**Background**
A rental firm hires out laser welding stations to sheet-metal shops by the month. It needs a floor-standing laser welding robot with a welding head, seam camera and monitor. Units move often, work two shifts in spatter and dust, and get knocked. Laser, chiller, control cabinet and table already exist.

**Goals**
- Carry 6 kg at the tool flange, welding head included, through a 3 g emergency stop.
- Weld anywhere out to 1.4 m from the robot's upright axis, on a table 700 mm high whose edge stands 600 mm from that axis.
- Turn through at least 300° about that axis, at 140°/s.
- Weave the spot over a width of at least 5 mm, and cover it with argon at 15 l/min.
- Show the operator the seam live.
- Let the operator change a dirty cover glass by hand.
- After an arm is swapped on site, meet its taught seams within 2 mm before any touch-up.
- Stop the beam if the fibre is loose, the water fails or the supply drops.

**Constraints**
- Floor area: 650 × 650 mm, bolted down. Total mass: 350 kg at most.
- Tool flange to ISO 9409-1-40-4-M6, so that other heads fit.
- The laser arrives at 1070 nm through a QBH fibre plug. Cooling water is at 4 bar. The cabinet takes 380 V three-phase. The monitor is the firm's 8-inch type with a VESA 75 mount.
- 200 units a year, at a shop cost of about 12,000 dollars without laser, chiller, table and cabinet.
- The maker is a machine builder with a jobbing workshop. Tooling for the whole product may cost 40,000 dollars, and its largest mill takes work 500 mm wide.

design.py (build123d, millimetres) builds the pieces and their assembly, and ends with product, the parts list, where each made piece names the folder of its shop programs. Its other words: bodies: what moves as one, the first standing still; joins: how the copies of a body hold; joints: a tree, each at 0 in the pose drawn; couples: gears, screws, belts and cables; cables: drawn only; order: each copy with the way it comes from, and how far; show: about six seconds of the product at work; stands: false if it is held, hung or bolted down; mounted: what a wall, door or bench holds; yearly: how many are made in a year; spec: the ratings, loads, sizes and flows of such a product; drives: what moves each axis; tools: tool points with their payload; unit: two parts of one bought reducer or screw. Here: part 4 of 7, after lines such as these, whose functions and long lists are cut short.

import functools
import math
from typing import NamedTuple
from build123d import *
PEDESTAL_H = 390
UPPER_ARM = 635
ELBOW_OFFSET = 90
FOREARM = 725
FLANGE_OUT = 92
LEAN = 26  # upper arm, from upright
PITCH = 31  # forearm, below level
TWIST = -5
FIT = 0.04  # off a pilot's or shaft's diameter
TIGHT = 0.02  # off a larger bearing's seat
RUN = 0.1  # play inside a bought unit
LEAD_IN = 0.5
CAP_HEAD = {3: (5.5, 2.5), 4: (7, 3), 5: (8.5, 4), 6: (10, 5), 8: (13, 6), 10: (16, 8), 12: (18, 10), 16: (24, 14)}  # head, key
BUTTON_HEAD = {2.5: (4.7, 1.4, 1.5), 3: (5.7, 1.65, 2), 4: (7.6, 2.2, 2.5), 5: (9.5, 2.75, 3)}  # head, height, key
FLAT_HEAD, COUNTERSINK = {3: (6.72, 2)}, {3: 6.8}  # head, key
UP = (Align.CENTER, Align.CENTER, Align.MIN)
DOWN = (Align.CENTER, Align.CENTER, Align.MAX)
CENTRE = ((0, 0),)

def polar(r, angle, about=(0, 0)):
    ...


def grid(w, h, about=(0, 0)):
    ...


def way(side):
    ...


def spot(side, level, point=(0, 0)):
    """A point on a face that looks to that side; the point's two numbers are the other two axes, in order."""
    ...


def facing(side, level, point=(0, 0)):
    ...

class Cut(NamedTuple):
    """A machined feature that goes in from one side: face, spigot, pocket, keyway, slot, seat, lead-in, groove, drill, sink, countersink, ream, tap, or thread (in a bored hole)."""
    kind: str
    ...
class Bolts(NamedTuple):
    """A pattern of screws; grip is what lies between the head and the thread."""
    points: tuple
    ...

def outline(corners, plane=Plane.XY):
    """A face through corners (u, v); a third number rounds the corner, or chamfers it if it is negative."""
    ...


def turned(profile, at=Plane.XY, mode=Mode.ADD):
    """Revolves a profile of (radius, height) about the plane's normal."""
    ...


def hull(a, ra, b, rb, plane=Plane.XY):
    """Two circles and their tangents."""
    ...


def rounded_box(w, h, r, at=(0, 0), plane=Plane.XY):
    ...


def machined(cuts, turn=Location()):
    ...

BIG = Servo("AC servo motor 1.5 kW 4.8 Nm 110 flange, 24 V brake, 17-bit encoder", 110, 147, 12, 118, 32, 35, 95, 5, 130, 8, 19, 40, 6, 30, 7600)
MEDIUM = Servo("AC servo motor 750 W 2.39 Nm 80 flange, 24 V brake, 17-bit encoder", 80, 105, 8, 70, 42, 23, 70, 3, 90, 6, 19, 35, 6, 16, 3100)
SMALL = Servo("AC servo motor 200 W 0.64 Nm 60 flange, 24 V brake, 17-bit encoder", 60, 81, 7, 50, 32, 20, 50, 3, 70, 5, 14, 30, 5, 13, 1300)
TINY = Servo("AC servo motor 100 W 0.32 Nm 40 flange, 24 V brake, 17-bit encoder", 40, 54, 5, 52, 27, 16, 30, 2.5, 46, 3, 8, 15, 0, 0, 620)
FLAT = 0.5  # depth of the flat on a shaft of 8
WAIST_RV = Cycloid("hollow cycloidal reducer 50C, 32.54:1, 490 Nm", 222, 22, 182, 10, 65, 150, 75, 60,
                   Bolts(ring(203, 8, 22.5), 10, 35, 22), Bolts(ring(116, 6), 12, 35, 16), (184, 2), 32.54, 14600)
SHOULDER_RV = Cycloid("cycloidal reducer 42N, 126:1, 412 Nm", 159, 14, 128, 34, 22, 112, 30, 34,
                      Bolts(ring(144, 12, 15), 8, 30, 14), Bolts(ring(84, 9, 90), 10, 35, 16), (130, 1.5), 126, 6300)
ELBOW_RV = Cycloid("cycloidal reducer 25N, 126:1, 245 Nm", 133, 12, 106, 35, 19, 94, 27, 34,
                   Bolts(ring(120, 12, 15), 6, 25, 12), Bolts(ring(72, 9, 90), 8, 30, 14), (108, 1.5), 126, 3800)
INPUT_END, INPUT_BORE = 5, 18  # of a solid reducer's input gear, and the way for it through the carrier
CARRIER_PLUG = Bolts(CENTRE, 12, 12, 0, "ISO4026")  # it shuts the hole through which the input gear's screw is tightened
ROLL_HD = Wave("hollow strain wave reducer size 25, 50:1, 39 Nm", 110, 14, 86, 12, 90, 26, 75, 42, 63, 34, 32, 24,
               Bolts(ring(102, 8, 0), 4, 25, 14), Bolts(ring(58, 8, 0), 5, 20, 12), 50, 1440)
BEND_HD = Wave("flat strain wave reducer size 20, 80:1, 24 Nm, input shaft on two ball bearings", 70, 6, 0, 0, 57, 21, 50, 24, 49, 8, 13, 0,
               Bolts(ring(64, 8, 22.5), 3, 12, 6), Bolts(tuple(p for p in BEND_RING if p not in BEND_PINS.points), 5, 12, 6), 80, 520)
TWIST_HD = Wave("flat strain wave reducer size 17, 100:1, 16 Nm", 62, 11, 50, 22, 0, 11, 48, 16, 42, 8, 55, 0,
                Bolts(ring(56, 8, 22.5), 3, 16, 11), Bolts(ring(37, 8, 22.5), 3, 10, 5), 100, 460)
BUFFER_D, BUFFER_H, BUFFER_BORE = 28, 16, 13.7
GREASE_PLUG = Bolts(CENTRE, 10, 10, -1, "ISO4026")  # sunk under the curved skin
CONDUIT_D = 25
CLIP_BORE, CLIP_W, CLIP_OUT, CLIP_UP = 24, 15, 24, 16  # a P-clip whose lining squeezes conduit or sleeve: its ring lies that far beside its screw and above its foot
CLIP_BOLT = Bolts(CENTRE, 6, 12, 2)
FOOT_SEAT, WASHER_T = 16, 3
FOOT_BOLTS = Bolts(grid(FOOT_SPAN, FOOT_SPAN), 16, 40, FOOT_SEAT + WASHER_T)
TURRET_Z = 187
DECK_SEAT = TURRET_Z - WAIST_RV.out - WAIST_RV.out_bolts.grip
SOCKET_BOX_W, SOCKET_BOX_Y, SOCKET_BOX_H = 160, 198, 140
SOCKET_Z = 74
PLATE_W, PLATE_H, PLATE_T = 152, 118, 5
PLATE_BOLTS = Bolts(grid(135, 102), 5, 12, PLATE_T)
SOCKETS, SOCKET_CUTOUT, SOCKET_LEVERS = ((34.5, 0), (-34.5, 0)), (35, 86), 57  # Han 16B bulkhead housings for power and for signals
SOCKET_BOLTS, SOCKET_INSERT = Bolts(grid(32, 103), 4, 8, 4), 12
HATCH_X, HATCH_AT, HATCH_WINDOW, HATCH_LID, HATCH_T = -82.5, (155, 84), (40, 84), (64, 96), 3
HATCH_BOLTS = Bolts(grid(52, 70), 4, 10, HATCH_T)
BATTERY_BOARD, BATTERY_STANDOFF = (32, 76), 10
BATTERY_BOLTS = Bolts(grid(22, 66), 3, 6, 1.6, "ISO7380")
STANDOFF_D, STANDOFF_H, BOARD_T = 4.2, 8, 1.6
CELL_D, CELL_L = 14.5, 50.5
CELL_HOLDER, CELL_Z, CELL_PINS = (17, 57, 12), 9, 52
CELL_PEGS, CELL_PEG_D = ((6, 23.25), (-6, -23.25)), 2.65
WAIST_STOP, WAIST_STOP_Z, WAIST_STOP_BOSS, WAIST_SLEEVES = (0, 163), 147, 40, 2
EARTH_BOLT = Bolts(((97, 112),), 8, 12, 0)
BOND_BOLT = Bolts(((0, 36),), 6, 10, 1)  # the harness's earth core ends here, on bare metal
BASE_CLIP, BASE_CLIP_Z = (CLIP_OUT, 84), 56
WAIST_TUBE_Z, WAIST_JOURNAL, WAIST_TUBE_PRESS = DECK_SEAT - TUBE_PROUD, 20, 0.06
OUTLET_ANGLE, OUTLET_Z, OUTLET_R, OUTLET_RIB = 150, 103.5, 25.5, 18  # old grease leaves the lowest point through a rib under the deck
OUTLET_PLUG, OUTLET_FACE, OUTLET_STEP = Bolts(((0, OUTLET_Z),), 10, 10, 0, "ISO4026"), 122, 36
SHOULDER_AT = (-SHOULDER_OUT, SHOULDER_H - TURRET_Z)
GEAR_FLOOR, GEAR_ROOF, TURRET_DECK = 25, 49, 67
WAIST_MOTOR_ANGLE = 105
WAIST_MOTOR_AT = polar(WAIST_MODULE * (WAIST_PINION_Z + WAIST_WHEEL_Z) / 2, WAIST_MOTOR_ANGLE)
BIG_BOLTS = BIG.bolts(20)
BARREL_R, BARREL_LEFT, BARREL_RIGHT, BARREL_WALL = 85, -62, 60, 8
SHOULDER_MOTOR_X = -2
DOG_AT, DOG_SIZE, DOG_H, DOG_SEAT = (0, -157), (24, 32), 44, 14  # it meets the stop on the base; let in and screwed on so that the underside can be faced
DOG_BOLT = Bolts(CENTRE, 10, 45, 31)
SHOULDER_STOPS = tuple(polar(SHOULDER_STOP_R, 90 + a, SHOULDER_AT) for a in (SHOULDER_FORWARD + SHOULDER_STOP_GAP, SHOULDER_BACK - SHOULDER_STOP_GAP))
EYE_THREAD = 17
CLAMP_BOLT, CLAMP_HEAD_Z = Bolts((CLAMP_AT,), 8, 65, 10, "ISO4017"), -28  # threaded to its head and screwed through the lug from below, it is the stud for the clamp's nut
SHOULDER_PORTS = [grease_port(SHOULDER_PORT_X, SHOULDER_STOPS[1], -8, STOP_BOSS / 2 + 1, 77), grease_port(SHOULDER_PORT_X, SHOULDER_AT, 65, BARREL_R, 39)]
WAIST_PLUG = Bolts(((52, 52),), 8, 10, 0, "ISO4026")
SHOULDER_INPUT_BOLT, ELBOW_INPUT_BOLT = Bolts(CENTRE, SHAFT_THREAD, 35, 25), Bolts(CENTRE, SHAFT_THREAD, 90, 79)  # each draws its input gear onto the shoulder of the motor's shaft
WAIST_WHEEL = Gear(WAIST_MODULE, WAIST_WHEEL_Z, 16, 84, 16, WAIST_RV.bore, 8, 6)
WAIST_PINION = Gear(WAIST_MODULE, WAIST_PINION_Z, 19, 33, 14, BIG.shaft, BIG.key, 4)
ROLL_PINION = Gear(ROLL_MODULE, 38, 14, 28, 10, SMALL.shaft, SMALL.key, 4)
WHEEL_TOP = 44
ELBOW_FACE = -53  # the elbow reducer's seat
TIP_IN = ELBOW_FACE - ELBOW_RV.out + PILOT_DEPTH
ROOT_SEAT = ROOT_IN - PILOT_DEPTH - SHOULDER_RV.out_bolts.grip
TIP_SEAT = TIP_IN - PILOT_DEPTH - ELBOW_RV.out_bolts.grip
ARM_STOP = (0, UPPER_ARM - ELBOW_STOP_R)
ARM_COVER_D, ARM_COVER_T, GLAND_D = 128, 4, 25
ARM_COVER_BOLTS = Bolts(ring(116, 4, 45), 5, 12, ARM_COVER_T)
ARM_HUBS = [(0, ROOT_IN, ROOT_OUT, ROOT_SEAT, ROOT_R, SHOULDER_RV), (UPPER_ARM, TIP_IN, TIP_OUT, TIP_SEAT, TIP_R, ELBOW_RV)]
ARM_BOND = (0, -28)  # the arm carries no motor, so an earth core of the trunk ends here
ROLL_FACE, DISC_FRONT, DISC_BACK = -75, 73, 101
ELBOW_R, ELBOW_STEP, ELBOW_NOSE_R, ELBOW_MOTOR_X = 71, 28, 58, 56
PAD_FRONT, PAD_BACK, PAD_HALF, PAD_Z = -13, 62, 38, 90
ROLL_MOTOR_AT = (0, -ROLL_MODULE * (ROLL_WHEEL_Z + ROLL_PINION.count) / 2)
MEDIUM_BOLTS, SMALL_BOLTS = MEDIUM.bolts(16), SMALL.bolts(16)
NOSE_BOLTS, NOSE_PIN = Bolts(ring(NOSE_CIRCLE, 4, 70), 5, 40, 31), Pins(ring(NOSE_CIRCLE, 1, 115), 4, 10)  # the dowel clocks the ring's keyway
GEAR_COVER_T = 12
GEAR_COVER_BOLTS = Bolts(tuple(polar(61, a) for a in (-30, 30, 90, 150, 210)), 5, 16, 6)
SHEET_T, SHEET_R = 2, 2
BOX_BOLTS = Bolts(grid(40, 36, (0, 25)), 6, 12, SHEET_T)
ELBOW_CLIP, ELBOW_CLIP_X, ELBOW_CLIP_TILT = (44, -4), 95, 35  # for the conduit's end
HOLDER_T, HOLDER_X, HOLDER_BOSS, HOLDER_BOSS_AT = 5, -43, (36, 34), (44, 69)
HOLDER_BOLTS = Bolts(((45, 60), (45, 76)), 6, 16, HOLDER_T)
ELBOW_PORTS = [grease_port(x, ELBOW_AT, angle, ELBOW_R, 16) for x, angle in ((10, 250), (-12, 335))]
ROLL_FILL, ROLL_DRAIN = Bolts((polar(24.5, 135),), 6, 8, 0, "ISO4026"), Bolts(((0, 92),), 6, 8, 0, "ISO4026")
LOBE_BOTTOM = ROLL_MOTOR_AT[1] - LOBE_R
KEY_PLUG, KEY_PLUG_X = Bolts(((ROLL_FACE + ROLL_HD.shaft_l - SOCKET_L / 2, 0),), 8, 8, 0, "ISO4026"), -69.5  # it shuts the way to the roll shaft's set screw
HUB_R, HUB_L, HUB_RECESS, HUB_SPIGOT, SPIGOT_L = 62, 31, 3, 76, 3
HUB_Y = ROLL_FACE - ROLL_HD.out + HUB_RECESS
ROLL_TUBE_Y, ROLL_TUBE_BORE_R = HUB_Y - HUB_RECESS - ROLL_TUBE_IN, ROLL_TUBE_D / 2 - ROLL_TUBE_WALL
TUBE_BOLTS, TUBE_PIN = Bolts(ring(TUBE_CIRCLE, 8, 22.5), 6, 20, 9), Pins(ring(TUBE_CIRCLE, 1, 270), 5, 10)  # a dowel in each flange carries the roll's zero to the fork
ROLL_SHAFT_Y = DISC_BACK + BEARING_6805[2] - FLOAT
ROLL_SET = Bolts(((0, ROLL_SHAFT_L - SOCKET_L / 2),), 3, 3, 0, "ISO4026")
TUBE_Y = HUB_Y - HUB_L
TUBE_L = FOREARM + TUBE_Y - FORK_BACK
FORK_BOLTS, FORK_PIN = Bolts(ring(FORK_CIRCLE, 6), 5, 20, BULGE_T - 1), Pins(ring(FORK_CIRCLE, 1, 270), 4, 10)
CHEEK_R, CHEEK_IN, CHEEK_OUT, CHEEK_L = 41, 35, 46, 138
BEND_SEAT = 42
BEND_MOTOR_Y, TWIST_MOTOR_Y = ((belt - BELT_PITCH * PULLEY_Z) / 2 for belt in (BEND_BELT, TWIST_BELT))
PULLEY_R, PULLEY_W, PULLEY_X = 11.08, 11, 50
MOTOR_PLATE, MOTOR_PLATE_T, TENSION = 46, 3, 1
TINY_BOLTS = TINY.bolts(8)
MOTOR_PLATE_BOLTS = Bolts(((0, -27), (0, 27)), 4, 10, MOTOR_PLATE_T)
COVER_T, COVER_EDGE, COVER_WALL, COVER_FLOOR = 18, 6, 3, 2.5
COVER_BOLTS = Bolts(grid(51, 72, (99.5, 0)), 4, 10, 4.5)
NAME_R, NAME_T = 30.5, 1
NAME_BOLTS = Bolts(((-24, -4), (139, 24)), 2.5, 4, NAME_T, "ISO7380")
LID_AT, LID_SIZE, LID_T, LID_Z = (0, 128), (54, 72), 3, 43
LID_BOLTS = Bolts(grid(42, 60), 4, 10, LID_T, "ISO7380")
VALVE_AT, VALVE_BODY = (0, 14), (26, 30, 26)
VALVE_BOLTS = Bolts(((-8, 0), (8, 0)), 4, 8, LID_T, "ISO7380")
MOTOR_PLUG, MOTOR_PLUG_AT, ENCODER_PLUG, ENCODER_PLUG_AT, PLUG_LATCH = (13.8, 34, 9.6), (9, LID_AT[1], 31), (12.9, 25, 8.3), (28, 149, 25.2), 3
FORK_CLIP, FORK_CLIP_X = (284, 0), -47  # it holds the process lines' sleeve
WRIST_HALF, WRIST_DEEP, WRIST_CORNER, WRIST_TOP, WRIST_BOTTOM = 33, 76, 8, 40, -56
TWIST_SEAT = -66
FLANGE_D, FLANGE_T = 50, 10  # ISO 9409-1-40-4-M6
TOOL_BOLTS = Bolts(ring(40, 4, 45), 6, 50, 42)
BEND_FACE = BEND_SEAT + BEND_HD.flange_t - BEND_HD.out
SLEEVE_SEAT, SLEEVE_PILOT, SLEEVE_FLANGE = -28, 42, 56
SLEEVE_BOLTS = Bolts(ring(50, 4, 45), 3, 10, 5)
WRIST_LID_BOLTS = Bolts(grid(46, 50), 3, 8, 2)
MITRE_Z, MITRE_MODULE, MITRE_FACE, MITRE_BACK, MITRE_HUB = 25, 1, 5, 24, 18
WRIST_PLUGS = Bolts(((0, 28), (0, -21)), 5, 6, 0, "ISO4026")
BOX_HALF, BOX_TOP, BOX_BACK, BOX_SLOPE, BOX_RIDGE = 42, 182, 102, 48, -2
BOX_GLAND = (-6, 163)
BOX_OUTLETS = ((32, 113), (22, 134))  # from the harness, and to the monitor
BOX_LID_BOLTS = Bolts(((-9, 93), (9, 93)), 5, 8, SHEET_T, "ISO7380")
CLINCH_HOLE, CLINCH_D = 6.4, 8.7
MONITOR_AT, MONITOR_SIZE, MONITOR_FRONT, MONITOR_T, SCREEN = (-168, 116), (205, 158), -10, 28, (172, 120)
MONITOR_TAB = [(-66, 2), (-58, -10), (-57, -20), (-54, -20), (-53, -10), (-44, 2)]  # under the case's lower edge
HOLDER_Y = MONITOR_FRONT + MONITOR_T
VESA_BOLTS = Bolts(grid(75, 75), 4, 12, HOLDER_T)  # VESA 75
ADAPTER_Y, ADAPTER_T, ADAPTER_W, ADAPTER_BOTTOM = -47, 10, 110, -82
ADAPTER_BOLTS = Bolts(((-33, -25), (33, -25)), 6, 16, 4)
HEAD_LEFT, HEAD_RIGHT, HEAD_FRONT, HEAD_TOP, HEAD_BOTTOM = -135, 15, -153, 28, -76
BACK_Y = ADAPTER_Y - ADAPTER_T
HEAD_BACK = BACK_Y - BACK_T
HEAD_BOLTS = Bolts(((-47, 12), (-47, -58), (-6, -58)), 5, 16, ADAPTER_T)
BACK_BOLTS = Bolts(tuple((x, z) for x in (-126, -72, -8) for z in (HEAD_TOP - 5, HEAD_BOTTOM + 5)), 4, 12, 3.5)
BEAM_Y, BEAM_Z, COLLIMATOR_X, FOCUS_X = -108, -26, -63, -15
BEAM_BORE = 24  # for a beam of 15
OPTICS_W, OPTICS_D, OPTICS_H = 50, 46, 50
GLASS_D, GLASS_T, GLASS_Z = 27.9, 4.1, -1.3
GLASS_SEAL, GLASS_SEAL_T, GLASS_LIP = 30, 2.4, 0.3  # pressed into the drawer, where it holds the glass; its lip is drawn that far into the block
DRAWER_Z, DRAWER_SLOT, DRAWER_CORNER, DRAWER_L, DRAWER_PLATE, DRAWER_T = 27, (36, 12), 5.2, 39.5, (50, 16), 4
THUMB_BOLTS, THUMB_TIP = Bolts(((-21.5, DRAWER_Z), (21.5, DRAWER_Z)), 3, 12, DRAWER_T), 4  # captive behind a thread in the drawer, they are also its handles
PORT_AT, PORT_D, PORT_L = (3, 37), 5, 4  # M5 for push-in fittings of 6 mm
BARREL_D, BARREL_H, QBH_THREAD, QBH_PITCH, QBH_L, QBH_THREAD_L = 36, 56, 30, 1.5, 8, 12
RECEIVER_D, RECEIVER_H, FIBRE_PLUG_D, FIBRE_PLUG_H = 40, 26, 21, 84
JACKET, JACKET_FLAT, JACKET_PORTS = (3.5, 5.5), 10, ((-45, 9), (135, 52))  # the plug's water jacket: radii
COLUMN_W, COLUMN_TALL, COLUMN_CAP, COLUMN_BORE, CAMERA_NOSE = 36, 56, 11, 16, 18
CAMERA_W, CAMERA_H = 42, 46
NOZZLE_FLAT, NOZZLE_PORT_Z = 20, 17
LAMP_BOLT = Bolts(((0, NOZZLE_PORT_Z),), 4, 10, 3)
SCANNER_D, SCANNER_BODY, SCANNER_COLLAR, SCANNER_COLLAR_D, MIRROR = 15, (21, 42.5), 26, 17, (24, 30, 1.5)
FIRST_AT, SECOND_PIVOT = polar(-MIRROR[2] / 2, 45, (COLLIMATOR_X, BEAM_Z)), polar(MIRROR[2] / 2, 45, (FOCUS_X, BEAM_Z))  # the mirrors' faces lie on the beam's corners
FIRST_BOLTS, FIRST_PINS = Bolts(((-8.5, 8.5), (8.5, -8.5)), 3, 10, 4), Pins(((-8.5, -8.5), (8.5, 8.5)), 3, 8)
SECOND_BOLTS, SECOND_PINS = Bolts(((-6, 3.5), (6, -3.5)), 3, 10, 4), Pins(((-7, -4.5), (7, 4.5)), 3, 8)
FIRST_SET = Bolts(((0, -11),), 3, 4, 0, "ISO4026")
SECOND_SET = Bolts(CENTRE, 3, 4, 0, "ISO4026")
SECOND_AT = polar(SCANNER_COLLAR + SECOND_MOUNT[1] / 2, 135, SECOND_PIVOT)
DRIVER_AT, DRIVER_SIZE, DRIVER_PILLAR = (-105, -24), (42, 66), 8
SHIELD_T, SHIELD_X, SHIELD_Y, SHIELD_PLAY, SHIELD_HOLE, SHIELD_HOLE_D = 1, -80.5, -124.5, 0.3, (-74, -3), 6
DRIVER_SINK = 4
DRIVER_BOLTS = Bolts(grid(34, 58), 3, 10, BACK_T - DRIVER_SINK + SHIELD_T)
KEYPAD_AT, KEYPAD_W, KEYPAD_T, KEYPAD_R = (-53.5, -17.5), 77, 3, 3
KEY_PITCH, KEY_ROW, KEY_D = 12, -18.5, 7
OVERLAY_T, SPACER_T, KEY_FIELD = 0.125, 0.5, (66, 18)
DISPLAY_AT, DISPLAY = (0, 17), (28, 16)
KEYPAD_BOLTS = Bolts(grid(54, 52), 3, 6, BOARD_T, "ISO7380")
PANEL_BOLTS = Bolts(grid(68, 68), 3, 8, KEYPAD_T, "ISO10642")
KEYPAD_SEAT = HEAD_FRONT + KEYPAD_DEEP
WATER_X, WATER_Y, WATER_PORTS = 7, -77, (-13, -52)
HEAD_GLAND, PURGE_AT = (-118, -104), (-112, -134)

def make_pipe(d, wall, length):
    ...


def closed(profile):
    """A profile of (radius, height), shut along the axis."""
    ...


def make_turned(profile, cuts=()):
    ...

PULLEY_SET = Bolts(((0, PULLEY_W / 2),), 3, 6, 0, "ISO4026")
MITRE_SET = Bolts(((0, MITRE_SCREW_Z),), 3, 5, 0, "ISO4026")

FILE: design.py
def make_mitre_gear():
    """The cones' apex is the origin, the hub lies toward +z, a tooth and the set screw toward +x."""
    cone, m = MITRE_MODULE * MITRE_Z / math.sqrt(2), MITRE_MODULE
    small = 1 - MITRE_FACE / cone
    on_cone = lambda f, h: (f * (cone + h) / math.sqrt(2), f * (cone - h) / math.sqrt(2))
    flank = [(-1.6 * m, 0.98 * m), (-0.6 * m, 0.88 * m), (0, 0.72 * m), (0.5 * m, 0.53 * m), (m, 0.28 * m)]
    tooth = Solid.make_loft([Wire.make_polygon([(on_cone(f, h)[0], s * f * w, on_cone(f, h)[1]) for s in (1, -1) for h, w in flank[::s]]) for f in (small, 1)])
    with BuildPart() as gear:
        heel = on_cone(1, -2.6 * m)
        turned([(TINY.shaft / 2, on_cone(small, -1.3 * m)[1]), on_cone(small, -1.3 * m), on_cone(1, -1.3 * m), heel, (MITRE_HUB / 2, heel[1]), (MITRE_HUB / 2, MITRE_BACK - 0.5),
                (5.2, MITRE_BACK - 0.5), (5.2, MITRE_BACK), (TINY.shaft / 2, MITRE_BACK)])
        with PolarLocations(0, MITRE_Z):
            add(tooth)
        machined(MITRE_SET.tapped("+X", MITRE_HUB / 2, MITRE_HUB / 2 - 3))
    return gear.part


# ================================================================ bought: fasteners and fittings
def hex_socket(key, top, depth):
    with BuildSketch(Plane.XY.offset(top)) as socket:
        RegularPolygon(key / 2, 6, major_radius=False)
    extrude(socket.sketch, -depth, mode=Mode.SUBTRACT)


def hexagon(flats, start, height):
    with BuildSketch(Plane.XY.offset(start)) as nut:
        RegularPolygon(flats / 2, 6, major_radius=False)
    extrude(nut.sketch, height)


@functools.cache
def make_screw(standard, size, length):
    r, tip = size / 2, -min(0.12 * size, 0.6)
    with BuildPart() as screw:
        if standard == "ISO4762":
            head, key = CAP_HEAD[size]
            turned(closed([(r, -length, tip), (r, 0), (head / 2, 0), (head / 2, size, -0.1 * size)]))
            hex_socket(key, size, 0.55 * size)
        elif standard == "ISO4017":
            turned(closed([(r, -length, tip), (r, 0)]))
            hexagon(CAP_HEAD[size][0], 0, 5.3)
        elif standard == "ISO10642":
            head, key = FLAT_HEAD[size]
            turned(closed([(r, -length, tip), (r, r - head / 2), (head / 2, 0)]))
            hex_socket(key, 0, 0.44 * size)
        elif standard == "ISO7380":
            head, height, key = BUTTON_HEAD[size]
            turned(closed([(r, -length, tip), (r, 0), (head / 2, 0), (head / 2, 0.15 * height), (0.42 * head, 0.55 * height), (0.7 * key, height)]))
            hex_socket(key, height, 0.6 * height)
        else:
            turned(closed([(r, -length, tip), (r, 0)]))
            hex_socket(size / 2, 0, 0.39 * length)
    return screw.part


def make_washer():
    return make_pipe(30, 6.5, WASHER_T)


def make_dowel(d, length):
    return make_turned(closed([(d / 2, 0, -0.1 * d), (d / 2, length, -0.1 * d)]))


def make_standoff():
    return make_pipe(STANDOFF_D, STANDOFF_D / 2 - 1.5, BATTERY_STANDOFF)


def make_blind_standoff():
    return make_turned([(0, 0), (STANDOFF_D / 2 + 2 * TIGHT, 0), (STANDOFF_D / 2 + 2 * TIGHT, STANDOFF_H), (1.5, STANDOFF_H), (1.5, 1), (0, 1)])


def make_clinch_nut():
    return make_turned([(2.5, -0.9), (CLINCH_HOLE / 2, -0.9), (CLINCH_HOLE / 2, 0), (CLINCH_D / 2, 0), (CLINCH_D / 2, 2), (2.5, 2)])


def make_buffer():
    return make_turned([(BUFFER_BORE / 2, 0, -1.2), (BUFFER_D / 2, 0, 1), (BUFFER_D / 2, BUFFER_H, 1), (BUFFER_BORE / 2, BUFFER_H, -1.2)])


def make_eye_bolt():
    with BuildPart() as eye:
        turned(closed([(5, -EYE_THREAD, -0.6), (5, 0), (12.5, 0), (12.5, 3), (7, 9)]))
        with Locations((0, 0, 22.5)):
            Torus(17.5, 5, rotation=(0, 90, 0))
    return eye.part


CLAMP_RING = (0, -26, 32)


def make_conduit_clamp():
    """A ring round the conduit, along x, on a foot with one screw hole."""
    with BuildPart() as clamp:
        extrude(rounded_box(18, 48, 4, (0, -14)), CLAMP_BOLT.grip)
        extrude(hull(CLAMP_RING[1:], CONDUIT_D / 2 + 4, (CLAMP_RING[1], 11), 9, Plane.YZ), 9, both=True)
        machined([Cut("drill", "+X", 9, (CLAMP_RING[1:],), CONDUIT_D + 0.5, 18, through=True), *CLAMP_BOLT._replace(points=CENTRE).clear("+Z", CLAMP_BOLT.grip)])
    return clamp.part


def make_p_clip():
    """The ring lies along x; the screw draws it shut."""
    with BuildPart() as clip:
        extrude(rounded_box(CLIP_W, CLIP_OUT + 8, 1, (0, 4 - CLIP_OUT / 2)), CLIP_BOLT.grip)
        turned(closed([(CLIP_UP - 0.5, -CLIP_W / 2), (CLIP_UP - 0.5, CLIP_W / 2)]), facing("+X", 0, (-CLIP_OUT, CLIP_UP)))
        machined([Cut("drill", "+X", CLIP_W / 2, ((-CLIP_OUT, CLIP_UP),), CLIP_BORE, CLIP_W, through=True), *CLIP_BOLT.clear("+Z", CLIP_BOLT.grip)])
    return clip.part


LUG_END = (0, 17, 2.5)


def make_earth_lug():
    with BuildPart() as lug:
        extrude(hull((0, 0), 6, (0, 10), 2), BOND_BOLT.grip)
        turned(closed([(2.2, 9), (2.2, LUG_END[1])]), facing("+Y", 0, (0, LUG_END[2])))
        machined(BOND_BOLT._replace(points=CENTRE).clear("+Z", BOND_BOLT.grip))
    return lug.part


GLAND_H, GLAND_SEAT = 28, 8


def make_conduit_gland():
    with BuildPart() as gland:
        hexagon(32, 0, 6)
        turned(closed([(GLAND_D / 2, -11), (GLAND_D / 2, 0), (15.5, 0), (15.5, GLAND_H, 2)]))
        turned(closed([(10, -11), (10, GLAND_SEAT), (CONDUIT_D / 2 + 0.25, GLAND_SEAT), (CONDUIT_D / 2 + 0.25, GLAND_H)]), mode=Mode.SUBTRACT)
    return gland.part


def make_lock_nut(d, flats, height):
    with BuildPart() as nut:
        hexagon(flats, 0, height)
        Cylinder(d / 2, height, align=UP, mode=Mode.SUBTRACT)
    return nut.part


def make_panel_plug():
    """A round panel socket M12 x 1.5 with its plug."""
    with BuildPart() as plug:
        hexagon(15, 0, 3)
        turned(closed([(6, -9), (6, 3), (7.5, 5), (7.5, 14), (6, 14), (5, 24)]))
    return plug.part


def make_harness_socket():
    with BuildPart() as socket:
        extrude(rounded_box(43, 113, 4), SOCKET_BOLTS.grip)
        for end in (-1, 1):  # a locking lever at either end
            extrude(rounded_box(SOCKET_LEVERS, 36, 4, (0, 42 * end), Plane.XY.offset(14)), 12)
        extrude(rounded_box(42, 112, 2, plane=Plane.XY.offset(14)), 12, mode=Mode.SUBTRACT)
        extrude(rounded_box(43, 93, 5), 29)
        extrude(rounded_box(SOCKET_CUTOUT[0] - 4, SOCKET_CUTOUT[1] - 4, 2), -SOCKET_INSERT)
        extrude(rounded_box(34, 84, 3, plane=Plane.XY.offset(29)), -14, mode=Mode.SUBTRACT)
        machined(SOCKET_BOLTS.clear("+Z", SOCKET_BOLTS.grip))
    return socket.part


def make_cell():
    with BuildPart() as cell:
        turned(closed([(CELL_D / 2, -CELL_L / 2, -0.4), (CELL_D / 2, CELL_L / 2 - 1.2, -0.4), (2.2, CELL_L / 2 - 1.2), (2.2, CELL_L / 2)]), facing("+Y", 0, (0, CELL_Z)))
    return cell.part


def make_cell_holder():
    """Its walls reach over the cell's middle and spring aside; the contacts are its end walls."""
    with BuildPart() as holder:
        Box(*CELL_HOLDER, align=UP)
        turned(closed([(CELL_D / 2 + 0.02, -CELL_L / 2), (CELL_D / 2 + 0.02, CELL_L / 2)]), facing("+Y", 0, (0, CELL_Z)), Mode.SUBTRACT)
        with Locations(*CELL_PEGS):
            Cylinder(CELL_PEG_D / 2 - RUN, BOARD_T, align=DOWN)
    return holder.part


def make_monitor():
    """The screen looks toward +z; z = 0 on its holder."""
    with BuildPart() as monitor:
        extrude(rounded_box(*MONITOR_SIZE, 5, plane=Plane.XY.offset(12)), MONITOR_T - 12)
        extrude(rounded_box(MONITOR_SIZE[0] - 20, MONITOR_SIZE[1] - 20, 16, plane=Plane.XY.offset(12)), -12, taper=30)
        extrude(rounded_box(*SCREEN, 0.5, (0, 2), Plane.XY.offset(MONITOR_T)), -3, mode=Mode.SUBTRACT)
        extrude(outline([(x, y - MONITOR_SIZE[1] / 2) for x, y in MONITOR_TAB], Plane.XY.offset(16)), 5)
        machined(VESA_BOLTS.tapped("-Z", 0))
    return monitor.part


def make_screen():
    with BuildPart() as screen:
        extrude(rounded_box(SCREEN[0] - 2.4, SCREEN[1] - 2.4, 0.5, (0, 2), Plane.XY.offset(MONITOR_T - 3)), 1.5)
    return screen.part


VALVE_PORT_Z = 13


def make_gas_valve():
    w, length, h = VALVE_BODY
    with BuildPart() as valve:
        extrude(rounded_box(w, length, -3), h)
        chamfer(valve.edges().group_by(Axis.Z)[-1], 2)
        machined([*VALVE_BOLTS.tapped("-Z", 0), *[Cut("sink", side, way(side) * length / 2, ((0, VALVE_PORT_Z),), PORT_D, PORT_L + 1) for side in ("+Y", "-Y")],
                  Cut("drill", "+Y", length / 2, ((0, VALVE_PORT_Z),), 2.5, length, through=True)])
    return valve.part


def make_valve_coil():
    with BuildPart() as coil:
        extrude(rounded_box(24, 22, 3, (0, VALVE_PORT_Z + 2), Plane.YZ.offset(-VALVE_BODY[0] / 2)), -30)
        turned(closed([(6, 0), (6, 5, -1)]), facing("-X", -VALVE_BODY[0] / 2 - 30, (0, VALVE_PORT_Z + 2)))
    return coil.part


def make_inline_plug(w, length, h):
    """Plug and socket, mated along y, with the latch on top."""
    with BuildPart() as pair:
        Box(w, length / 2, h, align=(Align.CENTER, Align.MIN, Align.CENTER))
        Box(w - 1, length, h - 1)
        extrude(outline([(-9, h / 2 - 1), (5, h / 2 - 1), (5, h / 2 + 1), (-9, h / 2 + PLUG_LATCH)], Plane.YZ), 2, both=True)
    return pair.part


HOSE_D, STUD_H, ELBOW_OUT, ELBOW_UP = 6, 17, 11, 22


def make_push_in_stud():
    with BuildPart() as stud:
        hexagon(11, 0, 6)
        turned(closed([(PORT_D / 2, -PORT_L), (PORT_D / 2, 0), (5, 0), (5, STUD_H - 3), (4, STUD_H - 3), (4, STUD_H - 2), (6, STUD_H - 2), (6, STUD_H)]))
        turned(closed([(1.25, -PORT_L), (1.25, 5), (HOSE_D / 2 + 0.1, 5), (HOSE_D / 2 + 0.1, STUD_H)]), mode=Mode.SUBTRACT)
    return stud.part


def make_push_in_elbow():
    """The thread points to -z, the hose leaves toward +y."""
    leg = facing("+Y", 0, (0, ELBOW_OUT))
    with BuildPart() as elbow:
        hexagon(8, 0, 3)
        turned(closed([(PORT_D / 2, -PORT_L), (PORT_D / 2, 0), (3.5, 0), (3.5, ELBOW_OUT)]))
        turned(closed([(4.8, -5, 2), (4.8, ELBOW_UP - 3), (4, ELBOW_UP - 3), (4, ELBOW_UP - 1.5), (5.3, ELBOW_UP - 1.5), (5.3, ELBOW_UP)]), leg)
        turned(closed([(1.5, -2), (1.5, 8), (HOSE_D / 2 + 0.1, 8), (HOSE_D / 2 + 0.1, ELBOW_UP)]), leg, Mode.SUBTRACT)
        turned(closed([(1.25, -PORT_L), (1.25, ELBOW_OUT)]), mode=Mode.SUBTRACT)
    return elbow.part


def make_blanking_plug():
    return make_turned(closed([(HOSE_D / 2 + 0.12, 9 - ELBOW_UP, -LEAD_IN), (HOSE_D / 2 + 0.12, 0), (4, 0), (4, 4, -LEAD_IN)]))


# ================================================================ bought: the head's optics and electrics
def make_disc(d, t):
    return make_turned(closed([(d / 2, 0, -0.2), (d / 2, t, -0.2)]))


def make_thumb_screw():
    neck = THUMB_TIP - THUMB_BOLTS.length
    return make_turned(closed([(1.5, -THUMB_BOLTS.length, -0.3), (1.5, neck), (1.1, neck), (1.1, 0), (3, 0), (3, 5), (5, 5, -0.5), (5, 11, 2)]))

def make_glass_seal():
    """z = 0 on the glass. The lip slopes both ways, to ride over the slot's mouth."""
    lip = DRAWER_SLOT[1] / 2 - GLASS_Z - GLASS_T + GLASS_LIP
    return make_turned([(BEAM_BORE / 2, 0), (GLASS_SEAL / 2 + 0.05, 0, -0.2), (GLASS_SEAL / 2 + 0.05, GLASS_SEAL_T), (12.7, lip), (12.3, lip), (BEAM_BORE / 2, lip - 0.3)])


PLUG_THREAD = 16


def make_fibre_socket():
    """QBH receiver with its locking ring."""
    r = RECEIVER_D / 2
    grip = [corner for z in (4, 8) for corner in ((r, z - 0.5), (r - 0.5, z), (r, z + 0.5))]
    return make_turned([(10, -QBH_L), (QBH_THREAD / 2, -QBH_L, -0.6), (QBH_THREAD / 2, 0), (r, 0, -0.5), *grip, (r, 12, -0.5), (r - 0.8, 12), (r - 0.8, 16), (12, RECEIVER_H),
                        (PLUG_THREAD / 2, RECEIVER_H), (PLUG_THREAD / 2, 2), (10, 2)])


JACKET_PORT_PLACES = [Rot(0, 0, angle) * facing("+X", JACKET_FLAT, (0, z)).location for angle, z in JACKET_PORTS]


def make_fibre_plug():
    coils = [corner for k in range(9) for corner in ((7.5, FIBRE_PLUG_H + 17 + 3 * k), (9, FIBRE_PLUG_H + 18.5 + 3 * k))]
    low, high = JACKET_PORTS[0][1] - 4, JACKET_PORTS[1][1] + 4
    with BuildPart() as plug:
        turned(closed([(5, -36), (5, -22), (PLUG_THREAD / 2, -22), (PLUG_THREAD / 2, 0), (FIBRE_PLUG_D / 2, 0), (FIBRE_PLUG_D / 2, FIBRE_PLUG_H, -0.5), (6.5, FIBRE_PLUG_H), (6.5, FIBRE_PLUG_H + 16), *coils]))
        turned([(JACKET[0], low), (JACKET[1], low), (JACKET[1], high), (JACKET[0], high)], mode=Mode.SUBTRACT)
        for place in JACKET_PORT_PLACES:
            machined([Cut("sink", "+Z", 1, CENTRE, 10, 1), Cut("sink", "+Z", 0, CENTRE, PORT_D, JACKET_FLAT - JACKET[0] - 0.5)], place)
    return plug.part


CAMERA_FOOT, CAMERA_CAP, CAMERA_FLUTES = 14, 4, (-7, 7)
CAMERA_BOLTS = Bolts(((-8, 19), (-8, 41)), 2, 5, 2)
CAMERA_THREADS = CAMERA_BOLTS.tapped("+X", CAMERA_W / 2 - 3)


def make_camera_shell():
    with BuildPart() as body:
        extrude(rounded_box(CAMERA_W, CAMERA_W, 5, plane=Plane.XY.offset(CAMERA_FOOT)), CAMERA_H - CAMERA_FOOT)
        extrude(rounded_box(CAMERA_W - 6, CAMERA_W - 6, 2), CAMERA_H, mode=Mode.SUBTRACT)
        with Locations(*[(x, s * CAMERA_W / 2) for x in CAMERA_FLUTES for s in (-1, 1)]):
            Cylinder(0.7, CAMERA_H, align=UP, mode=Mode.SUBTRACT)
        machined(CAMERA_BOLTS.clear("+X", CAMERA_W / 2, 1))
    return body.part


def make_camera_screw():
    with BuildPart() as screw:
        Cylinder(1.8, 1, align=UP)
        Cylinder(CAMERA_BOLTS.size / 2, CAMERA_BOLTS.length, align=DOWN)
        hex_socket(1.5, 1, 0.6)
    return screw.part


CAMERA_PLUGS = (((4, -10), 9, 28), ((-4, 6), 12, 40))  # supply and video: place, diameter, height
CAMERA_KNOB = (-8, -12)


def make_camera():
    """C-mount lens tube, front and back plate, the plugs with their ribbed boots, and the menu knob."""
    with BuildPart() as camera:
        turned(closed([(CAMERA_NOSE / 2 - FIT / 2, -7.5, -LEAD_IN), (CAMERA_NOSE / 2 - FIT / 2, 0), (17.5, 0), (17.5, CAMERA_FOOT)]))
        extrude(rounded_box(CAMERA_W - 6, CAMERA_W - 6, 2, plane=Plane.XY.offset(CAMERA_FOOT)), CAMERA_H - CAMERA_FOOT)
        for z in (CAMERA_FOOT - CAMERA_CAP, CAMERA_H):
            extrude(rounded_box(CAMERA_W, CAMERA_W, 5, plane=Plane.XY.offset(z)), CAMERA_CAP)
        for at, d, h in CAMERA_PLUGS:
            ribs = [(d / 2 - k / 4 - 0.7 * (k % 2), (0.6 + 0.05 * k) * h) for k in range(9)]
            turned(closed([(d / 2, 0), *ribs]), facing("+Z", CAMERA_H + CAMERA_CAP, at))
        turned(closed([(2.5, 0), (2.5, 6, -0.5)]), facing("+Z", CAMERA_H + CAMERA_CAP, CAMERA_KNOB))
        machined([Cut("sink", "+Z", CAMERA_H + CAMERA_CAP, grid(CAMERA_W - 9, CAMERA_W - 9), 4, 1), *CAMERA_THREADS])
    return camera.part


def make_lamp():
    """A flat blue work lamp in a green case, which shines from its lower edge; z = 0 on its foot, y up."""
    with BuildPart() as lamp:
        Cylinder(6, 3.5, align=UP)
        extrude(outline([(-13, -8, 4), (4, -13, 3), (29, -4, 4), (29, 18, 8), (14, 27, 8), (-13, 22, 8)], Plane.XY.offset(3.5)), 8)
        fillet(lamp.edges().group_by(Axis.Z)[-1], 2)
        machined([Cut("sink", "+Z", 40, CENTRE, 8, 40 - LAMP_BOLT.grip), *LAMP_BOLT._replace(points=CENTRE).clear("+Z", LAMP_BOLT.grip)])
    return lamp.part


def make_scanner():
    """A galvanometer; the origin is the middle of its mirror. Its position detector lies within this length"""
    start, end = SCANNER_BODY
    r = SCANNER_D / 2 - FIT / 2
    with BuildPart() as scanner:
        turned([(1.5 + RUN / 2, start), (SCANNER_COLLAR_D / 2, start, -2.5), (SCANNER_COLLAR_D / 2, SCANNER_COLLAR), (r, SCANNER_COLLAR), (r, end, -LEAD_IN), (0, end),
                (0, end - 3), (3.2, end - 3), (3.2, start + 3), (1.5 + RUN / 2, start + 3)])
        with Locations((0, FLAT - SCANNER_D / 2, SCANNER_COLLAR + 1)):
            Box(SCANNER_D, 2, end, align=(Align.CENTER, Align.MAX, Align.MIN), mode=Mode.SUBTRACT)
    return scanner.part


def make_scanner_mirror():
    """Fused silica with a dichroic coat: it reflects the laser, and the camera sees the seam through it."""
    start, end = SCANNER_BODY
    with BuildPart() as rotor:
        Box(MIRROR[2], MIRROR[0], MIRROR[1])
        turned(closed([(1.5, MIRROR[1] / 2 - 1), (1.5, start + 3 + RUN), (3, start + 3 + RUN), (3, end - 3 - RUN)]))
    return rotor.part


def make_mirror_driver():
    with BuildPart() as driver:
        with Locations(*DRIVER_BOLTS.points):
            Cylinder(3, DRIVER_PILLAR, align=UP)
        extrude(rounded_box(*DRIVER_SIZE, 2, plane=Plane.XY.offset(DRIVER_PILLAR)), BOARD_T)
        extrude(rounded_box(DRIVER_SIZE[0] - 8, DRIVER_SIZE[1] - 20, 1, plane=Plane.XY.offset(DRIVER_PILLAR + BOARD_T)), 12)
        machined(DRIVER_BOLTS.tapped("-Z", 0))
    return driver.part


def make_key():
    with BuildPart() as key:
        Box(6, 6, 3.5, align=UP)
        turned(closed([(1.75, 3.5), (1.75, 4.2), (KEY_D / 2, 4.2), (KEY_D / 2, STANDOFF_H + SPACER_T, 2)]))
    return key.part


def make_display():
    with BuildPart() as display:
        extrude(rounded_box(DISPLAY[0] + 4, DISPLAY[1] + 4, 1), 4)
        extrude(rounded_box(*DISPLAY, 0.8), STANDOFF_H - 0.5)
    return display.part


# ================================================================ places
def aimed(origin, z, x):
    return Plane(origin, x_dir=x, z_dir=z).location


def face(side, level, point=(0, 0)):
    return facing(side, level, point).location


BASE = Pos(0, 0, PEDESTAL_H)
TURRET = BASE * Pos(0, 0, TURRET_Z)
ARM = TURRET * Pos(0, *SHOULDER_AT) * Rot(LEAN, 0, 0)
ELBOW = Pos((ARM * Pos(0, 0, UPPER_ARM)).position) * Rot(PITCH, 0, 0)
ROLL = ELBOW * Pos(0, 0, ELBOW_OFFSET)
FORK = ROLL * Pos(0, -FOREARM, 0)
WRIST = Pos(FORK.position)
HEAD = WRIST * Pos(0, 0, -FLANGE_OUT) * Rot(0, 0, TWIST)

SOCKET_PLATE = BASE * aimed((0, SOCKET_BOX_Y, SOCKET_Z), (0, 1, 0), (1, 0, 0))
HATCH = BASE * face("-X", HATCH_X, HATCH_AT)
BATTERY = HATCH * face("-Z", HATCH_T - BATTERY_STANDOFF)
EARTH_LUGS = [BASE * aimed((*BOND_BOLT.points[0], DECK_SEAT), (0, 0, -1), (-1, 0, 0)), ARM * aimed((ROOT_SEAT, *ARM_BOND), (-1, 0, 0), (0, 0, -1))]
TO_MOTOR = (*polar(1, WAIST_MOTOR_ANGLE), 0)
DOG = TURRET * Pos(*DOG_AT, DOG_SEAT)
WAIST_UNIT = TURRET * face("-Z", 0)
WHEEL = TURRET * aimed((0, 0, WHEEL_TOP), (0, 0, -1), TO_MOTOR)
WAIST_MOTOR = TURRET * aimed((*WAIST_MOTOR_AT, TURRET_DECK), (0, 0, -1), (-1, 0, 0))
WAIST_ROTOR = TURRET * aimed((*WAIST_MOTOR_AT, TURRET_DECK), (0, 0, -1), TO_MOTOR)
PINION = TURRET * aimed((*WAIST_MOTOR_AT, TURRET_DECK - BIG.shaft_l), (0, 0, 1), TO_MOTOR)
SHOULDER_UNIT = TURRET * face("-X", BARREL_LEFT, SHOULDER_AT)
SHOULDER_MOTOR = TURRET * face("-X", SHOULDER_MOTOR_X, SHOULDER_AT)
ELBOW_UNIT = ELBOW * aimed((ELBOW_FACE, 0, 0), (-1, 0, 0), (0, -1, 0))
ELBOW_MOTOR = ELBOW * aimed((ELBOW_MOTOR_X, 0, 0), (-1, 0, 0), (0, 0, 1))
ELBOW_ROTOR = ELBOW * aimed((ELBOW_MOTOR_X, 0, 0), (-1, 0, 0), (0, -1, 0))
ARM_COVERS = [ARM * face("-X", outer, (0, z)) for z, _, outer, *_ in ARM_HUBS]
ROLL_UNIT = ROLL * face("-Y", ROLL_FACE)
HUB_AT = ROLL * face("-Y", HUB_Y)
TUBE_AT = ROLL * face("-Y", TUBE_Y)
GEAR_COVER = ROLL * Pos(0, DISC_BACK, 0)
ROLL_MOTOR = ROLL * aimed(spot("+Y", DISC_BACK + GEAR_COVER_T, ROLL_MOTOR_AT), (0, -1, 0), (0, 0, 1))
HALF_TOOTH = spot("+Y", 0, polar(1, 90 - 180 / ROLL_PINION.count))
ROLL_ROTOR = ROLL * aimed(spot("+Y", DISC_BACK + GEAR_COVER_T, ROLL_MOTOR_AT), (0, -1, 0), HALF_TOOTH)
ROLL_PINION_AT = ROLL * aimed(spot("+Y", DISC_BACK + GEAR_COVER_T - SMALL.pilot_h - 1 - ROLL_PINION.face - ROLL_PINION.hub_l, ROLL_MOTOR_AT), (0, 1, 0), HALF_TOOTH)
ROLL_SHAFT_AT = ROLL * aimed((0, ROLL_SHAFT_Y, 0), (0, -1, 0), (0, 0, -1))
ROLL_TUBE = ROLL * face("+Y", ROLL_TUBE_Y)
WAIST_TUBE = BASE * Pos(0, 0, WAIST_TUBE_Z)
WAIST_BEARING = TURRET * Pos(0, 0, GEAR_ROOF)
CLIPS = [BASE * aimed((*BASE_CLIP, BASE_CLIP_Z), (0, 0, -1), (0, 1, 0)), ROLL * face("+X", ELBOW_CLIP_X, ELBOW_CLIP) * Rot(0, 0, -ELBOW_CLIP_TILT),
         FORK * face("-X", FORK_CLIP_X, FORK_CLIP) * Rot(0, 0, 180)]
BEND_UNIT = face("-X", BEND_SEAT + BEND_HD.flange_t)
TWIST_UNIT = face("-Z", TWIST_SEAT)
CROSS = WRIST * aimed((0, 0, 0), (-1, 0, 0), (0, 0, -1))
MITRES = [CROSS, WRIST * face("-Z", 0)]
WRIST_MOTORS = [FORK * face("+X", CHEEK_OUT, (BEND_MOTOR_Y, 0)), FORK * face("-X", -CHEEK_OUT, (TWIST_MOTOR_Y, 0)) * Rot(0, 0, 180)]
PULLEYS = [*[motor * Pos(0, 0, PULLEY_X - CHEEK_OUT) for motor in WRIST_MOTORS], FORK * face("+X", PULLEY_X), CROSS * Pos(0, 0, PULLEY_X)]
COVERS = [FORK * Pos(CHEEK_OUT, 0, 0), FORK * Rot(0, 180, 0) * Pos(CHEEK_OUT, 0, 0)]
LID = FORK * Pos(*LID_AT, LID_Z)
VALVE = LID * Pos(*VALVE_AT, LID_T)
MOTOR_PLUGS, ENCODER_PLUGS = ([FORK * Pos(s * x, y, z) for s in signs] for (x, y, z), signs in ((MOTOR_PLUG_AT, (-1, 1)), (ENCODER_PLUG_AT, (1, -1))))
TOOL = HEAD * face("-Z", FLANGE_T)
MONITOR = ROLL * face("-Y", HOLDER_Y, MONITOR_AT)
OPTICS = [HEAD * Pos(COLLIMATOR_X, BEAM_Y, HEAD_TOP), HEAD * Pos(FOCUS_X, BEAM_Y, HEAD_BOTTOM) * Rot(0, 180, 0)]
DRAWERS = [block * Pos(0, 0, DRAWER_Z) for block in OPTICS]
GLASSES = [drawer * face("-Z", -GLASS_Z) for drawer in DRAWERS]
BARREL, NOZZLE_AT = (block * Pos(0, 0, OPTICS_H) for block in OPTICS)
RECEIVER = BARREL * Pos(0, 0, BARREL_H)
FIBRE_PLUG = RECEIVER * Pos(0, 0, RECEIVER_H)
COLUMN = HEAD * Pos(FOCUS_X, BEAM_Y, HEAD_TOP)
CAP = COLUMN * Pos(0, 0, COLUMN_TALL)
CAMERA = CAP * Pos(0, 0, COLUMN_CAP)
LAMP = NOZZLE_AT * aimed((0, -NOZZLE_FLAT, NOZZLE_PORT_Z), (0, -1, 0), (-1, 0, 0))
FIRST_MOUNT_AT = HEAD * Pos(FIRST_AT[0], HEAD_BACK, FIRST_AT[1]) * Rot(0, -45, 0)
SECOND_MOUNT_AT = HEAD * Pos(SECOND_AT[0], HEAD_BACK, SECOND_AT[1]) * Rot(0, -45, 0)
SCANNERS = [HEAD * aimed(spot("+Y", BEAM_Y, FIRST_AT), (0, 1, 0), (-1, 0, -1)), HEAD * aimed(spot("+Y", BEAM_Y, SECOND_PIVOT), (-1, 0, 1), (1, 0, 1))]
DRIVER = HEAD * face("-Y", HEAD_BACK - SHIELD_T, DRIVER_AT)
KEYPAD = HEAD * face("-Y", KEYPAD_SEAT, KEYPAD_AT)
KEYPAD_BOARD_AT = KEYPAD * Pos(0, 0, KEYPAD_T - STANDOFF_H - BOARD_T)
PANEL_PLUGS = [ROLL * face("-Y", PAD_FRONT, BOX_GLAND), *[ROLL * face("-X", -BOX_HALF, at) for at in BOX_OUTLETS], HEAD * face("+Z", HEAD_TOP, HEAD_GLAND)]
ELBOWS = [HEAD * face("+X", HEAD_RIGHT, (WATER_Y, WATER_PORTS[0])), HEAD * face("+X", HEAD_RIGHT, (WATER_Y, WATER_PORTS[1])) * Rot(0, 0, 40),
          OPTICS[0] * face("-X", -OPTICS_W / 2, PORT_AT) * Rot(0, 0, 180), OPTICS[1] * face("-X", -OPTICS_W / 2, PORT_AT) * Rot(0, 0, 50),
          NOZZLE_AT * face("-X", -NOZZLE_FLAT, (0, NOZZLE_PORT_Z)) * Rot(0, 0, 12), *[FIBRE_PLUG * place for place in JACKET_PORT_PLACES]]
STUDS = [*[VALVE * face(side, way(side) * VALVE_BODY[1] / 2, (0, VALVE_PORT_Z)) for side in ("+Y", "-Y")], HEAD * face("+Z", HEAD_TOP, PURGE_AT)]
WAIST_STOP_AT = BASE * face("+Z", WAIST_STOP_Z, WAIST_STOP)
STOPS = [*[("turret", TURRET * face("-X", BARREL_LEFT, p)) for p in SHOULDER_STOPS], ("upper arm", ARM * face("+X", TIP_IN, ARM_STOP))]
BUFFERS = [*[place for _, place in STOPS], *[WAIST_STOP_AT * Pos(0, 0, k * BUFFER_H) for k in range(WAIST_SLEEVES)]]
CLINCH_NUTS = BOX_LID_BOLTS.on(ROLL, "-Z", PAD_Z)


def gear_screw(gear, length, body, place):
    """The set screw that bears on a gear's key."""
    return Bolts(gear.cuts[0].points, gear.screw, length, 0, "ISO4026"), [(body, place, "+X", gear.key_top - 0.01 + length)]


# Each kind of screw with its pattern, and for each use: the body, the frame, the side that it comes from, the level of its head.
# All go in with medium thread locker; plugs, fittings and the screws whose holes run into grease or water, with thread sealant.
SCREWS = {
    "Foot bolt": (FOOT_BOLTS, [("ground", BASE, "+Z", FOOT_BOLTS.grip)]),
    "Earth screw": (EARTH_BOLT, [("ground", BASE, "+Z", FOOT_SEAT)]),
    "Bond screw": (BOND_BOLT._replace(points=CENTRE), [(body, lug, "+Z", BOND_BOLT.grip) for body, lug in zip(("ground", "upper arm"), EARTH_LUGS)]),
    "Waist outlet plug": (OUTLET_PLUG, [("ground", BASE * Rot(0, 0, OUTLET_ANGLE), "+X", OUTLET_FACE - 0.5)]),
    "Clip screw": (CLIP_BOLT, [(body, clip, "+Z", CLIP_BOLT.grip) for body, clip in zip(("ground", "elbow", "forearm"), CLIPS)]),
    "Socket plate screw": (PLATE_BOLTS, [("ground", SOCKET_PLATE, "+Z", PLATE_T)]),
    "Socket screw": (SOCKET_BOLTS, [("ground", SOCKET_PLATE * Pos(*at), "+Z", PLATE_T + SOCKET_BOLTS.grip) for at in SOCKETS]),
    "Battery lid screw": (HATCH_BOLTS, [("ground", HATCH, "+Z", HATCH_T)]),
    "Battery board screw": (BATTERY_BOLTS, [("ground", BATTERY, "+Z", BOARD_T)]),
    "Waist carrier screw": (WAIST_RV.out_bolts, [("ground", BASE, "-Z", DECK_SEAT)]),
    "Waist case screw": (WAIST_RV.case_bolts, [("turret", WAIST_UNIT, "+Z", WAIST_RV.flange_t)]),
    "Stop dog screw": (DOG_BOLT, [("turret", DOG, "-Z", -DOG_BOLT.grip)]),
    "Wheel set screw": gear_screw(WAIST_WHEEL, 10, "waist input", WHEEL),
    "Waist pinion set screw": gear_screw(WAIST_PINION, 5, "waist rotor", PINION),
    "Big motor screw": (BIG_BOLTS, [("turret", motor, "-Z", -BIG.flange) for motor in (WAIST_MOTOR, SHOULDER_MOTOR)]),
    "Waist grease plug": (WAIST_PLUG, [("turret", TURRET, "+Z", TURRET_DECK)]),
    "Shoulder grease plug": (GREASE_PLUG, [("turret", TURRET * mouth_at, "+Y", GREASE_PLUG.grip) for mouth_at, _ in SHOULDER_PORTS]),
    "Clamp screw": (CLAMP_BOLT, [("turret", TURRET, "-Z", CLAMP_HEAD_Z)]),
    "Shoulder input screw": (SHOULDER_INPUT_BOLT, [("shoulder rotor", SHOULDER_UNIT, "+Z", INPUT_END)]),
    "Elbow input screw": (ELBOW_INPUT_BOLT, [("elbow rotor", ELBOW_UNIT, "+Z", INPUT_END)]),
    "Carrier plug": (CARRIER_PLUG, [("upper arm", SHOULDER_UNIT, "+Z", SHOULDER_RV.out), ("upper arm", ELBOW_UNIT, "+Z", ELBOW_RV.out)]),
    "Shoulder case screw": (SHOULDER_RV.case_bolts, [("turret", SHOULDER_UNIT, "+Z", SHOULDER_RV.flange_t)]),
    "Shoulder carrier screw": (SHOULDER_RV.out_bolts, [("upper arm", ARM, "-X", ROOT_SEAT)]),
    "Elbow carrier screw": (ELBOW_RV.out_bolts.about(0, UPPER_ARM), [("upper arm", ARM, "-X", TIP_SEAT)]),
    "Arm cover screw": (ARM_COVER_BOLTS, [("upper arm", cover, "+Z", ARM_COVER_T) for cover in ARM_COVERS]),
    "Elbow case screw": (ELBOW_RV.case_bolts, [("elbow", ELBOW_UNIT, "+Z", ELBOW_RV.flange_t)]),
    "Elbow motor screw": (MEDIUM_BOLTS, [("elbow", ELBOW_MOTOR, "-Z", -MEDIUM.flange)]),
    "Elbow grease plug": (GREASE_PLUG, [("elbow", ROLL * mouth_at, "+Y", GREASE_PLUG.grip) for mouth_at, _ in ELBOW_PORTS]),
    "Roll case screw": (ROLL_HD.case_bolts, [("elbow", ROLL_UNIT, "+Z", ROLL_HD.flange_t)]),
    "Nose ring screw": (NOSE_BOLTS, [("elbow", ROLL_UNIT, "+Z", NOSE_BOLTS.grip)]),
    "Gear cover screw": (GEAR_COVER_BOLTS, [("elbow", GEAR_COVER, "+Y", GEAR_COVER_BOLTS.grip)]),
    "Roll motor screw": (SMALL_BOLTS, [("elbow", ROLL_MOTOR, "-Z", -SMALL.flange)]),
    "Roll pinion set screw": gear_screw(ROLL_PINION, 5, "roll rotor", ROLL_PINION_AT),
    "Roll shaft set screw": (ROLL_SET, [("roll input", ROLL_SHAFT_AT, "-Y", 0.01 - ROLL_HD.shaft / 2 - ROLL_SET.length)]),

    "Key way plug": (KEY_PLUG, [("elbow", ROLL, "-X", KEY_PLUG_X + 1)]),
    "Roll grease plug": (ROLL_FILL, [("elbow", GEAR_COVER, "+Y", GEAR_COVER_T)]),
    "Roll outlet plug": (ROLL_DRAIN, [("elbow", ROLL, "-Z", LOBE_BOTTOM + 0.5)]),
    "Box screw": (BOX_BOLTS, [("elbow", ROLL, "+Z", PAD_Z + SHEET_T)]),
    "Box lid screw": (BOX_LID_BOLTS, [("elbow", ROLL, "+Z", PAD_Z + 2 * SHEET_T)]),
    "Holder screw": (HOLDER_BOLTS, [("elbow", ROLL, "-X", HOLDER_X - HOLDER_T)]),
    "Monitor screw": (VESA_BOLTS, [("elbow", MONITOR, "-Z", -HOLDER_T)]),
    "Hub screw": (ROLL_HD.out_bolts, [("forearm", HUB_AT, "+Z", HUB_RECESS + ROLL_HD.out_bolts.grip)]),
    "Forearm screw": (TUBE_BOLTS, [("forearm", TUBE_AT, "+Z", TUBE_BOLTS.grip)]),
    "Fork screw": (FORK_BOLTS, [("forearm", TUBE_AT, "-Z", TUBE_L - FORK_BOLTS.grip)]),
    "Cheek screw": (BEND_HD.case_bolts, [("forearm", FORK, side, way(side) * (BEND_SEAT + BEND_HD.flange_t)) for side in ("+X", "-X")]),
    "Wrist motor screw": (TINY_BOLTS, [("forearm", motor, "-Z", -TINY.flange) for motor in WRIST_MOTORS]),
    "Motor plate screw": (MOTOR_PLATE_BOLTS, [("forearm", motor, "+Z", MOTOR_PLATE_T) for motor in WRIST_MOTORS]),
    "Pulley set screw": (PULLEY_SET, [(body, place, "+X", TINY.shaft / 2 - FLAT + PULLEY_SET.length) for body, place in zip(("bend rotor", "twist rotor", "bend input", "cross shaft"), PULLEYS)]),
    "Mitre set screw": (MITRE_SET, [(body, place, "+X", TINY.shaft / 2 - FLAT + MITRE_SET.length) for body, place in zip(("cross shaft", "twist input"), MITRES)]),
    "Fork cover screw": (COVER_BOLTS, [("forearm", cover, "+X", COVER_BOLTS.grip) for cover in COVERS]),
    "Name plate screw": (NAME_BOLTS, [("forearm", cover, "+X", COVER_T + NAME_T) for cover in COVERS]),
    "Fork lid screw": (LID_BOLTS, [("forearm", LID, "+Z", LID_T)]),
    "Valve screw": (VALVE_BOLTS, [("forearm", VALVE, "-Z", -VALVE_BOLTS.grip)]),
    "Wrist body screw": (BEND_HD.out_bolts, [("wrist", WRIST, "-X", BEND_FACE - BEND_HD.out_bolts.grip)]),
    "Sleeve screw": (SLEEVE_BOLTS, [("wrist", WRIST, "-X", SLEEVE_SEAT - SLEEVE_BOLTS.grip)]),
    "Twist case screw": (TWIST_HD.case_bolts, [("wrist", WRIST * TWIST_UNIT, "+Z", TWIST_HD.flange_t)]),
    "Wrist lid screw": (WRIST_LID_BOLTS, [("wrist", WRIST, "+Z", WRIST_TOP + WRIST_LID_BOLTS.grip)]),
    "Wrist grease plug": (WRIST_PLUGS, [("wrist", WRIST, "+Y", WRIST_DEEP / 2)]),
    "Tool flange screw": (TWIST_HD.out_bolts, [("head", TOOL, "+Z", TWIST_HD.out_bolts.grip)]),
    "Bracket screw": (TOOL_BOLTS, [("head", HEAD, "-Z", -TOOL_BOLTS.grip)]),
    "Adapter screw": (ADAPTER_BOLTS, [("head", HEAD, "-Y", ADAPTER_Y - ADAPTER_BOLTS.grip)]),
    "Head screw": (HEAD_BOLTS, [("head", HEAD, "+Y", ADAPTER_Y)]),
    "Back plate screw": (BACK_BOLTS, [("head", HEAD, "+Y", HEAD_BACK + BACK_BOLTS.grip)]),
    "First mount screw": (FIRST_BOLTS, [("head", FIRST_MOUNT_AT, "+Y", FIRST_BOLTS.grip)]),
    "Second mount screw": (SECOND_BOLTS, [("head", SECOND_MOUNT_AT, "+Y", SECOND_BOLTS.grip)]),
    "Scanner set screw": (SECOND_SET, [("head", FIRST_MOUNT_AT * Pos(*FIRST_SET.points[0]), "-Z", FLAT - SCANNER_D / 2 - FIRST_SET.length),
                                       ("head", SECOND_MOUNT_AT, "-Y", BEAM_Y - HEAD_BACK + FLAT - SCANNER_D / 2 - SECOND_SET.length)]),
    "Driver screw": (DRIVER_BOLTS.about(*DRIVER_AT), [("head", HEAD, "+Y", BACK_Y - DRIVER_SINK)]),
    "Keypad board screw": (KEYPAD_BOLTS, [("head", KEYPAD_BOARD_AT, "-Z", 0)]),
    "Keypad screw": (PANEL_BOLTS, [("head", KEYPAD, "+Z", KEYPAD_T - (COUNTERSINK[PANEL_BOLTS.size] - FLAT_HEAD[PANEL_BOLTS.size][0]) / 2)]),
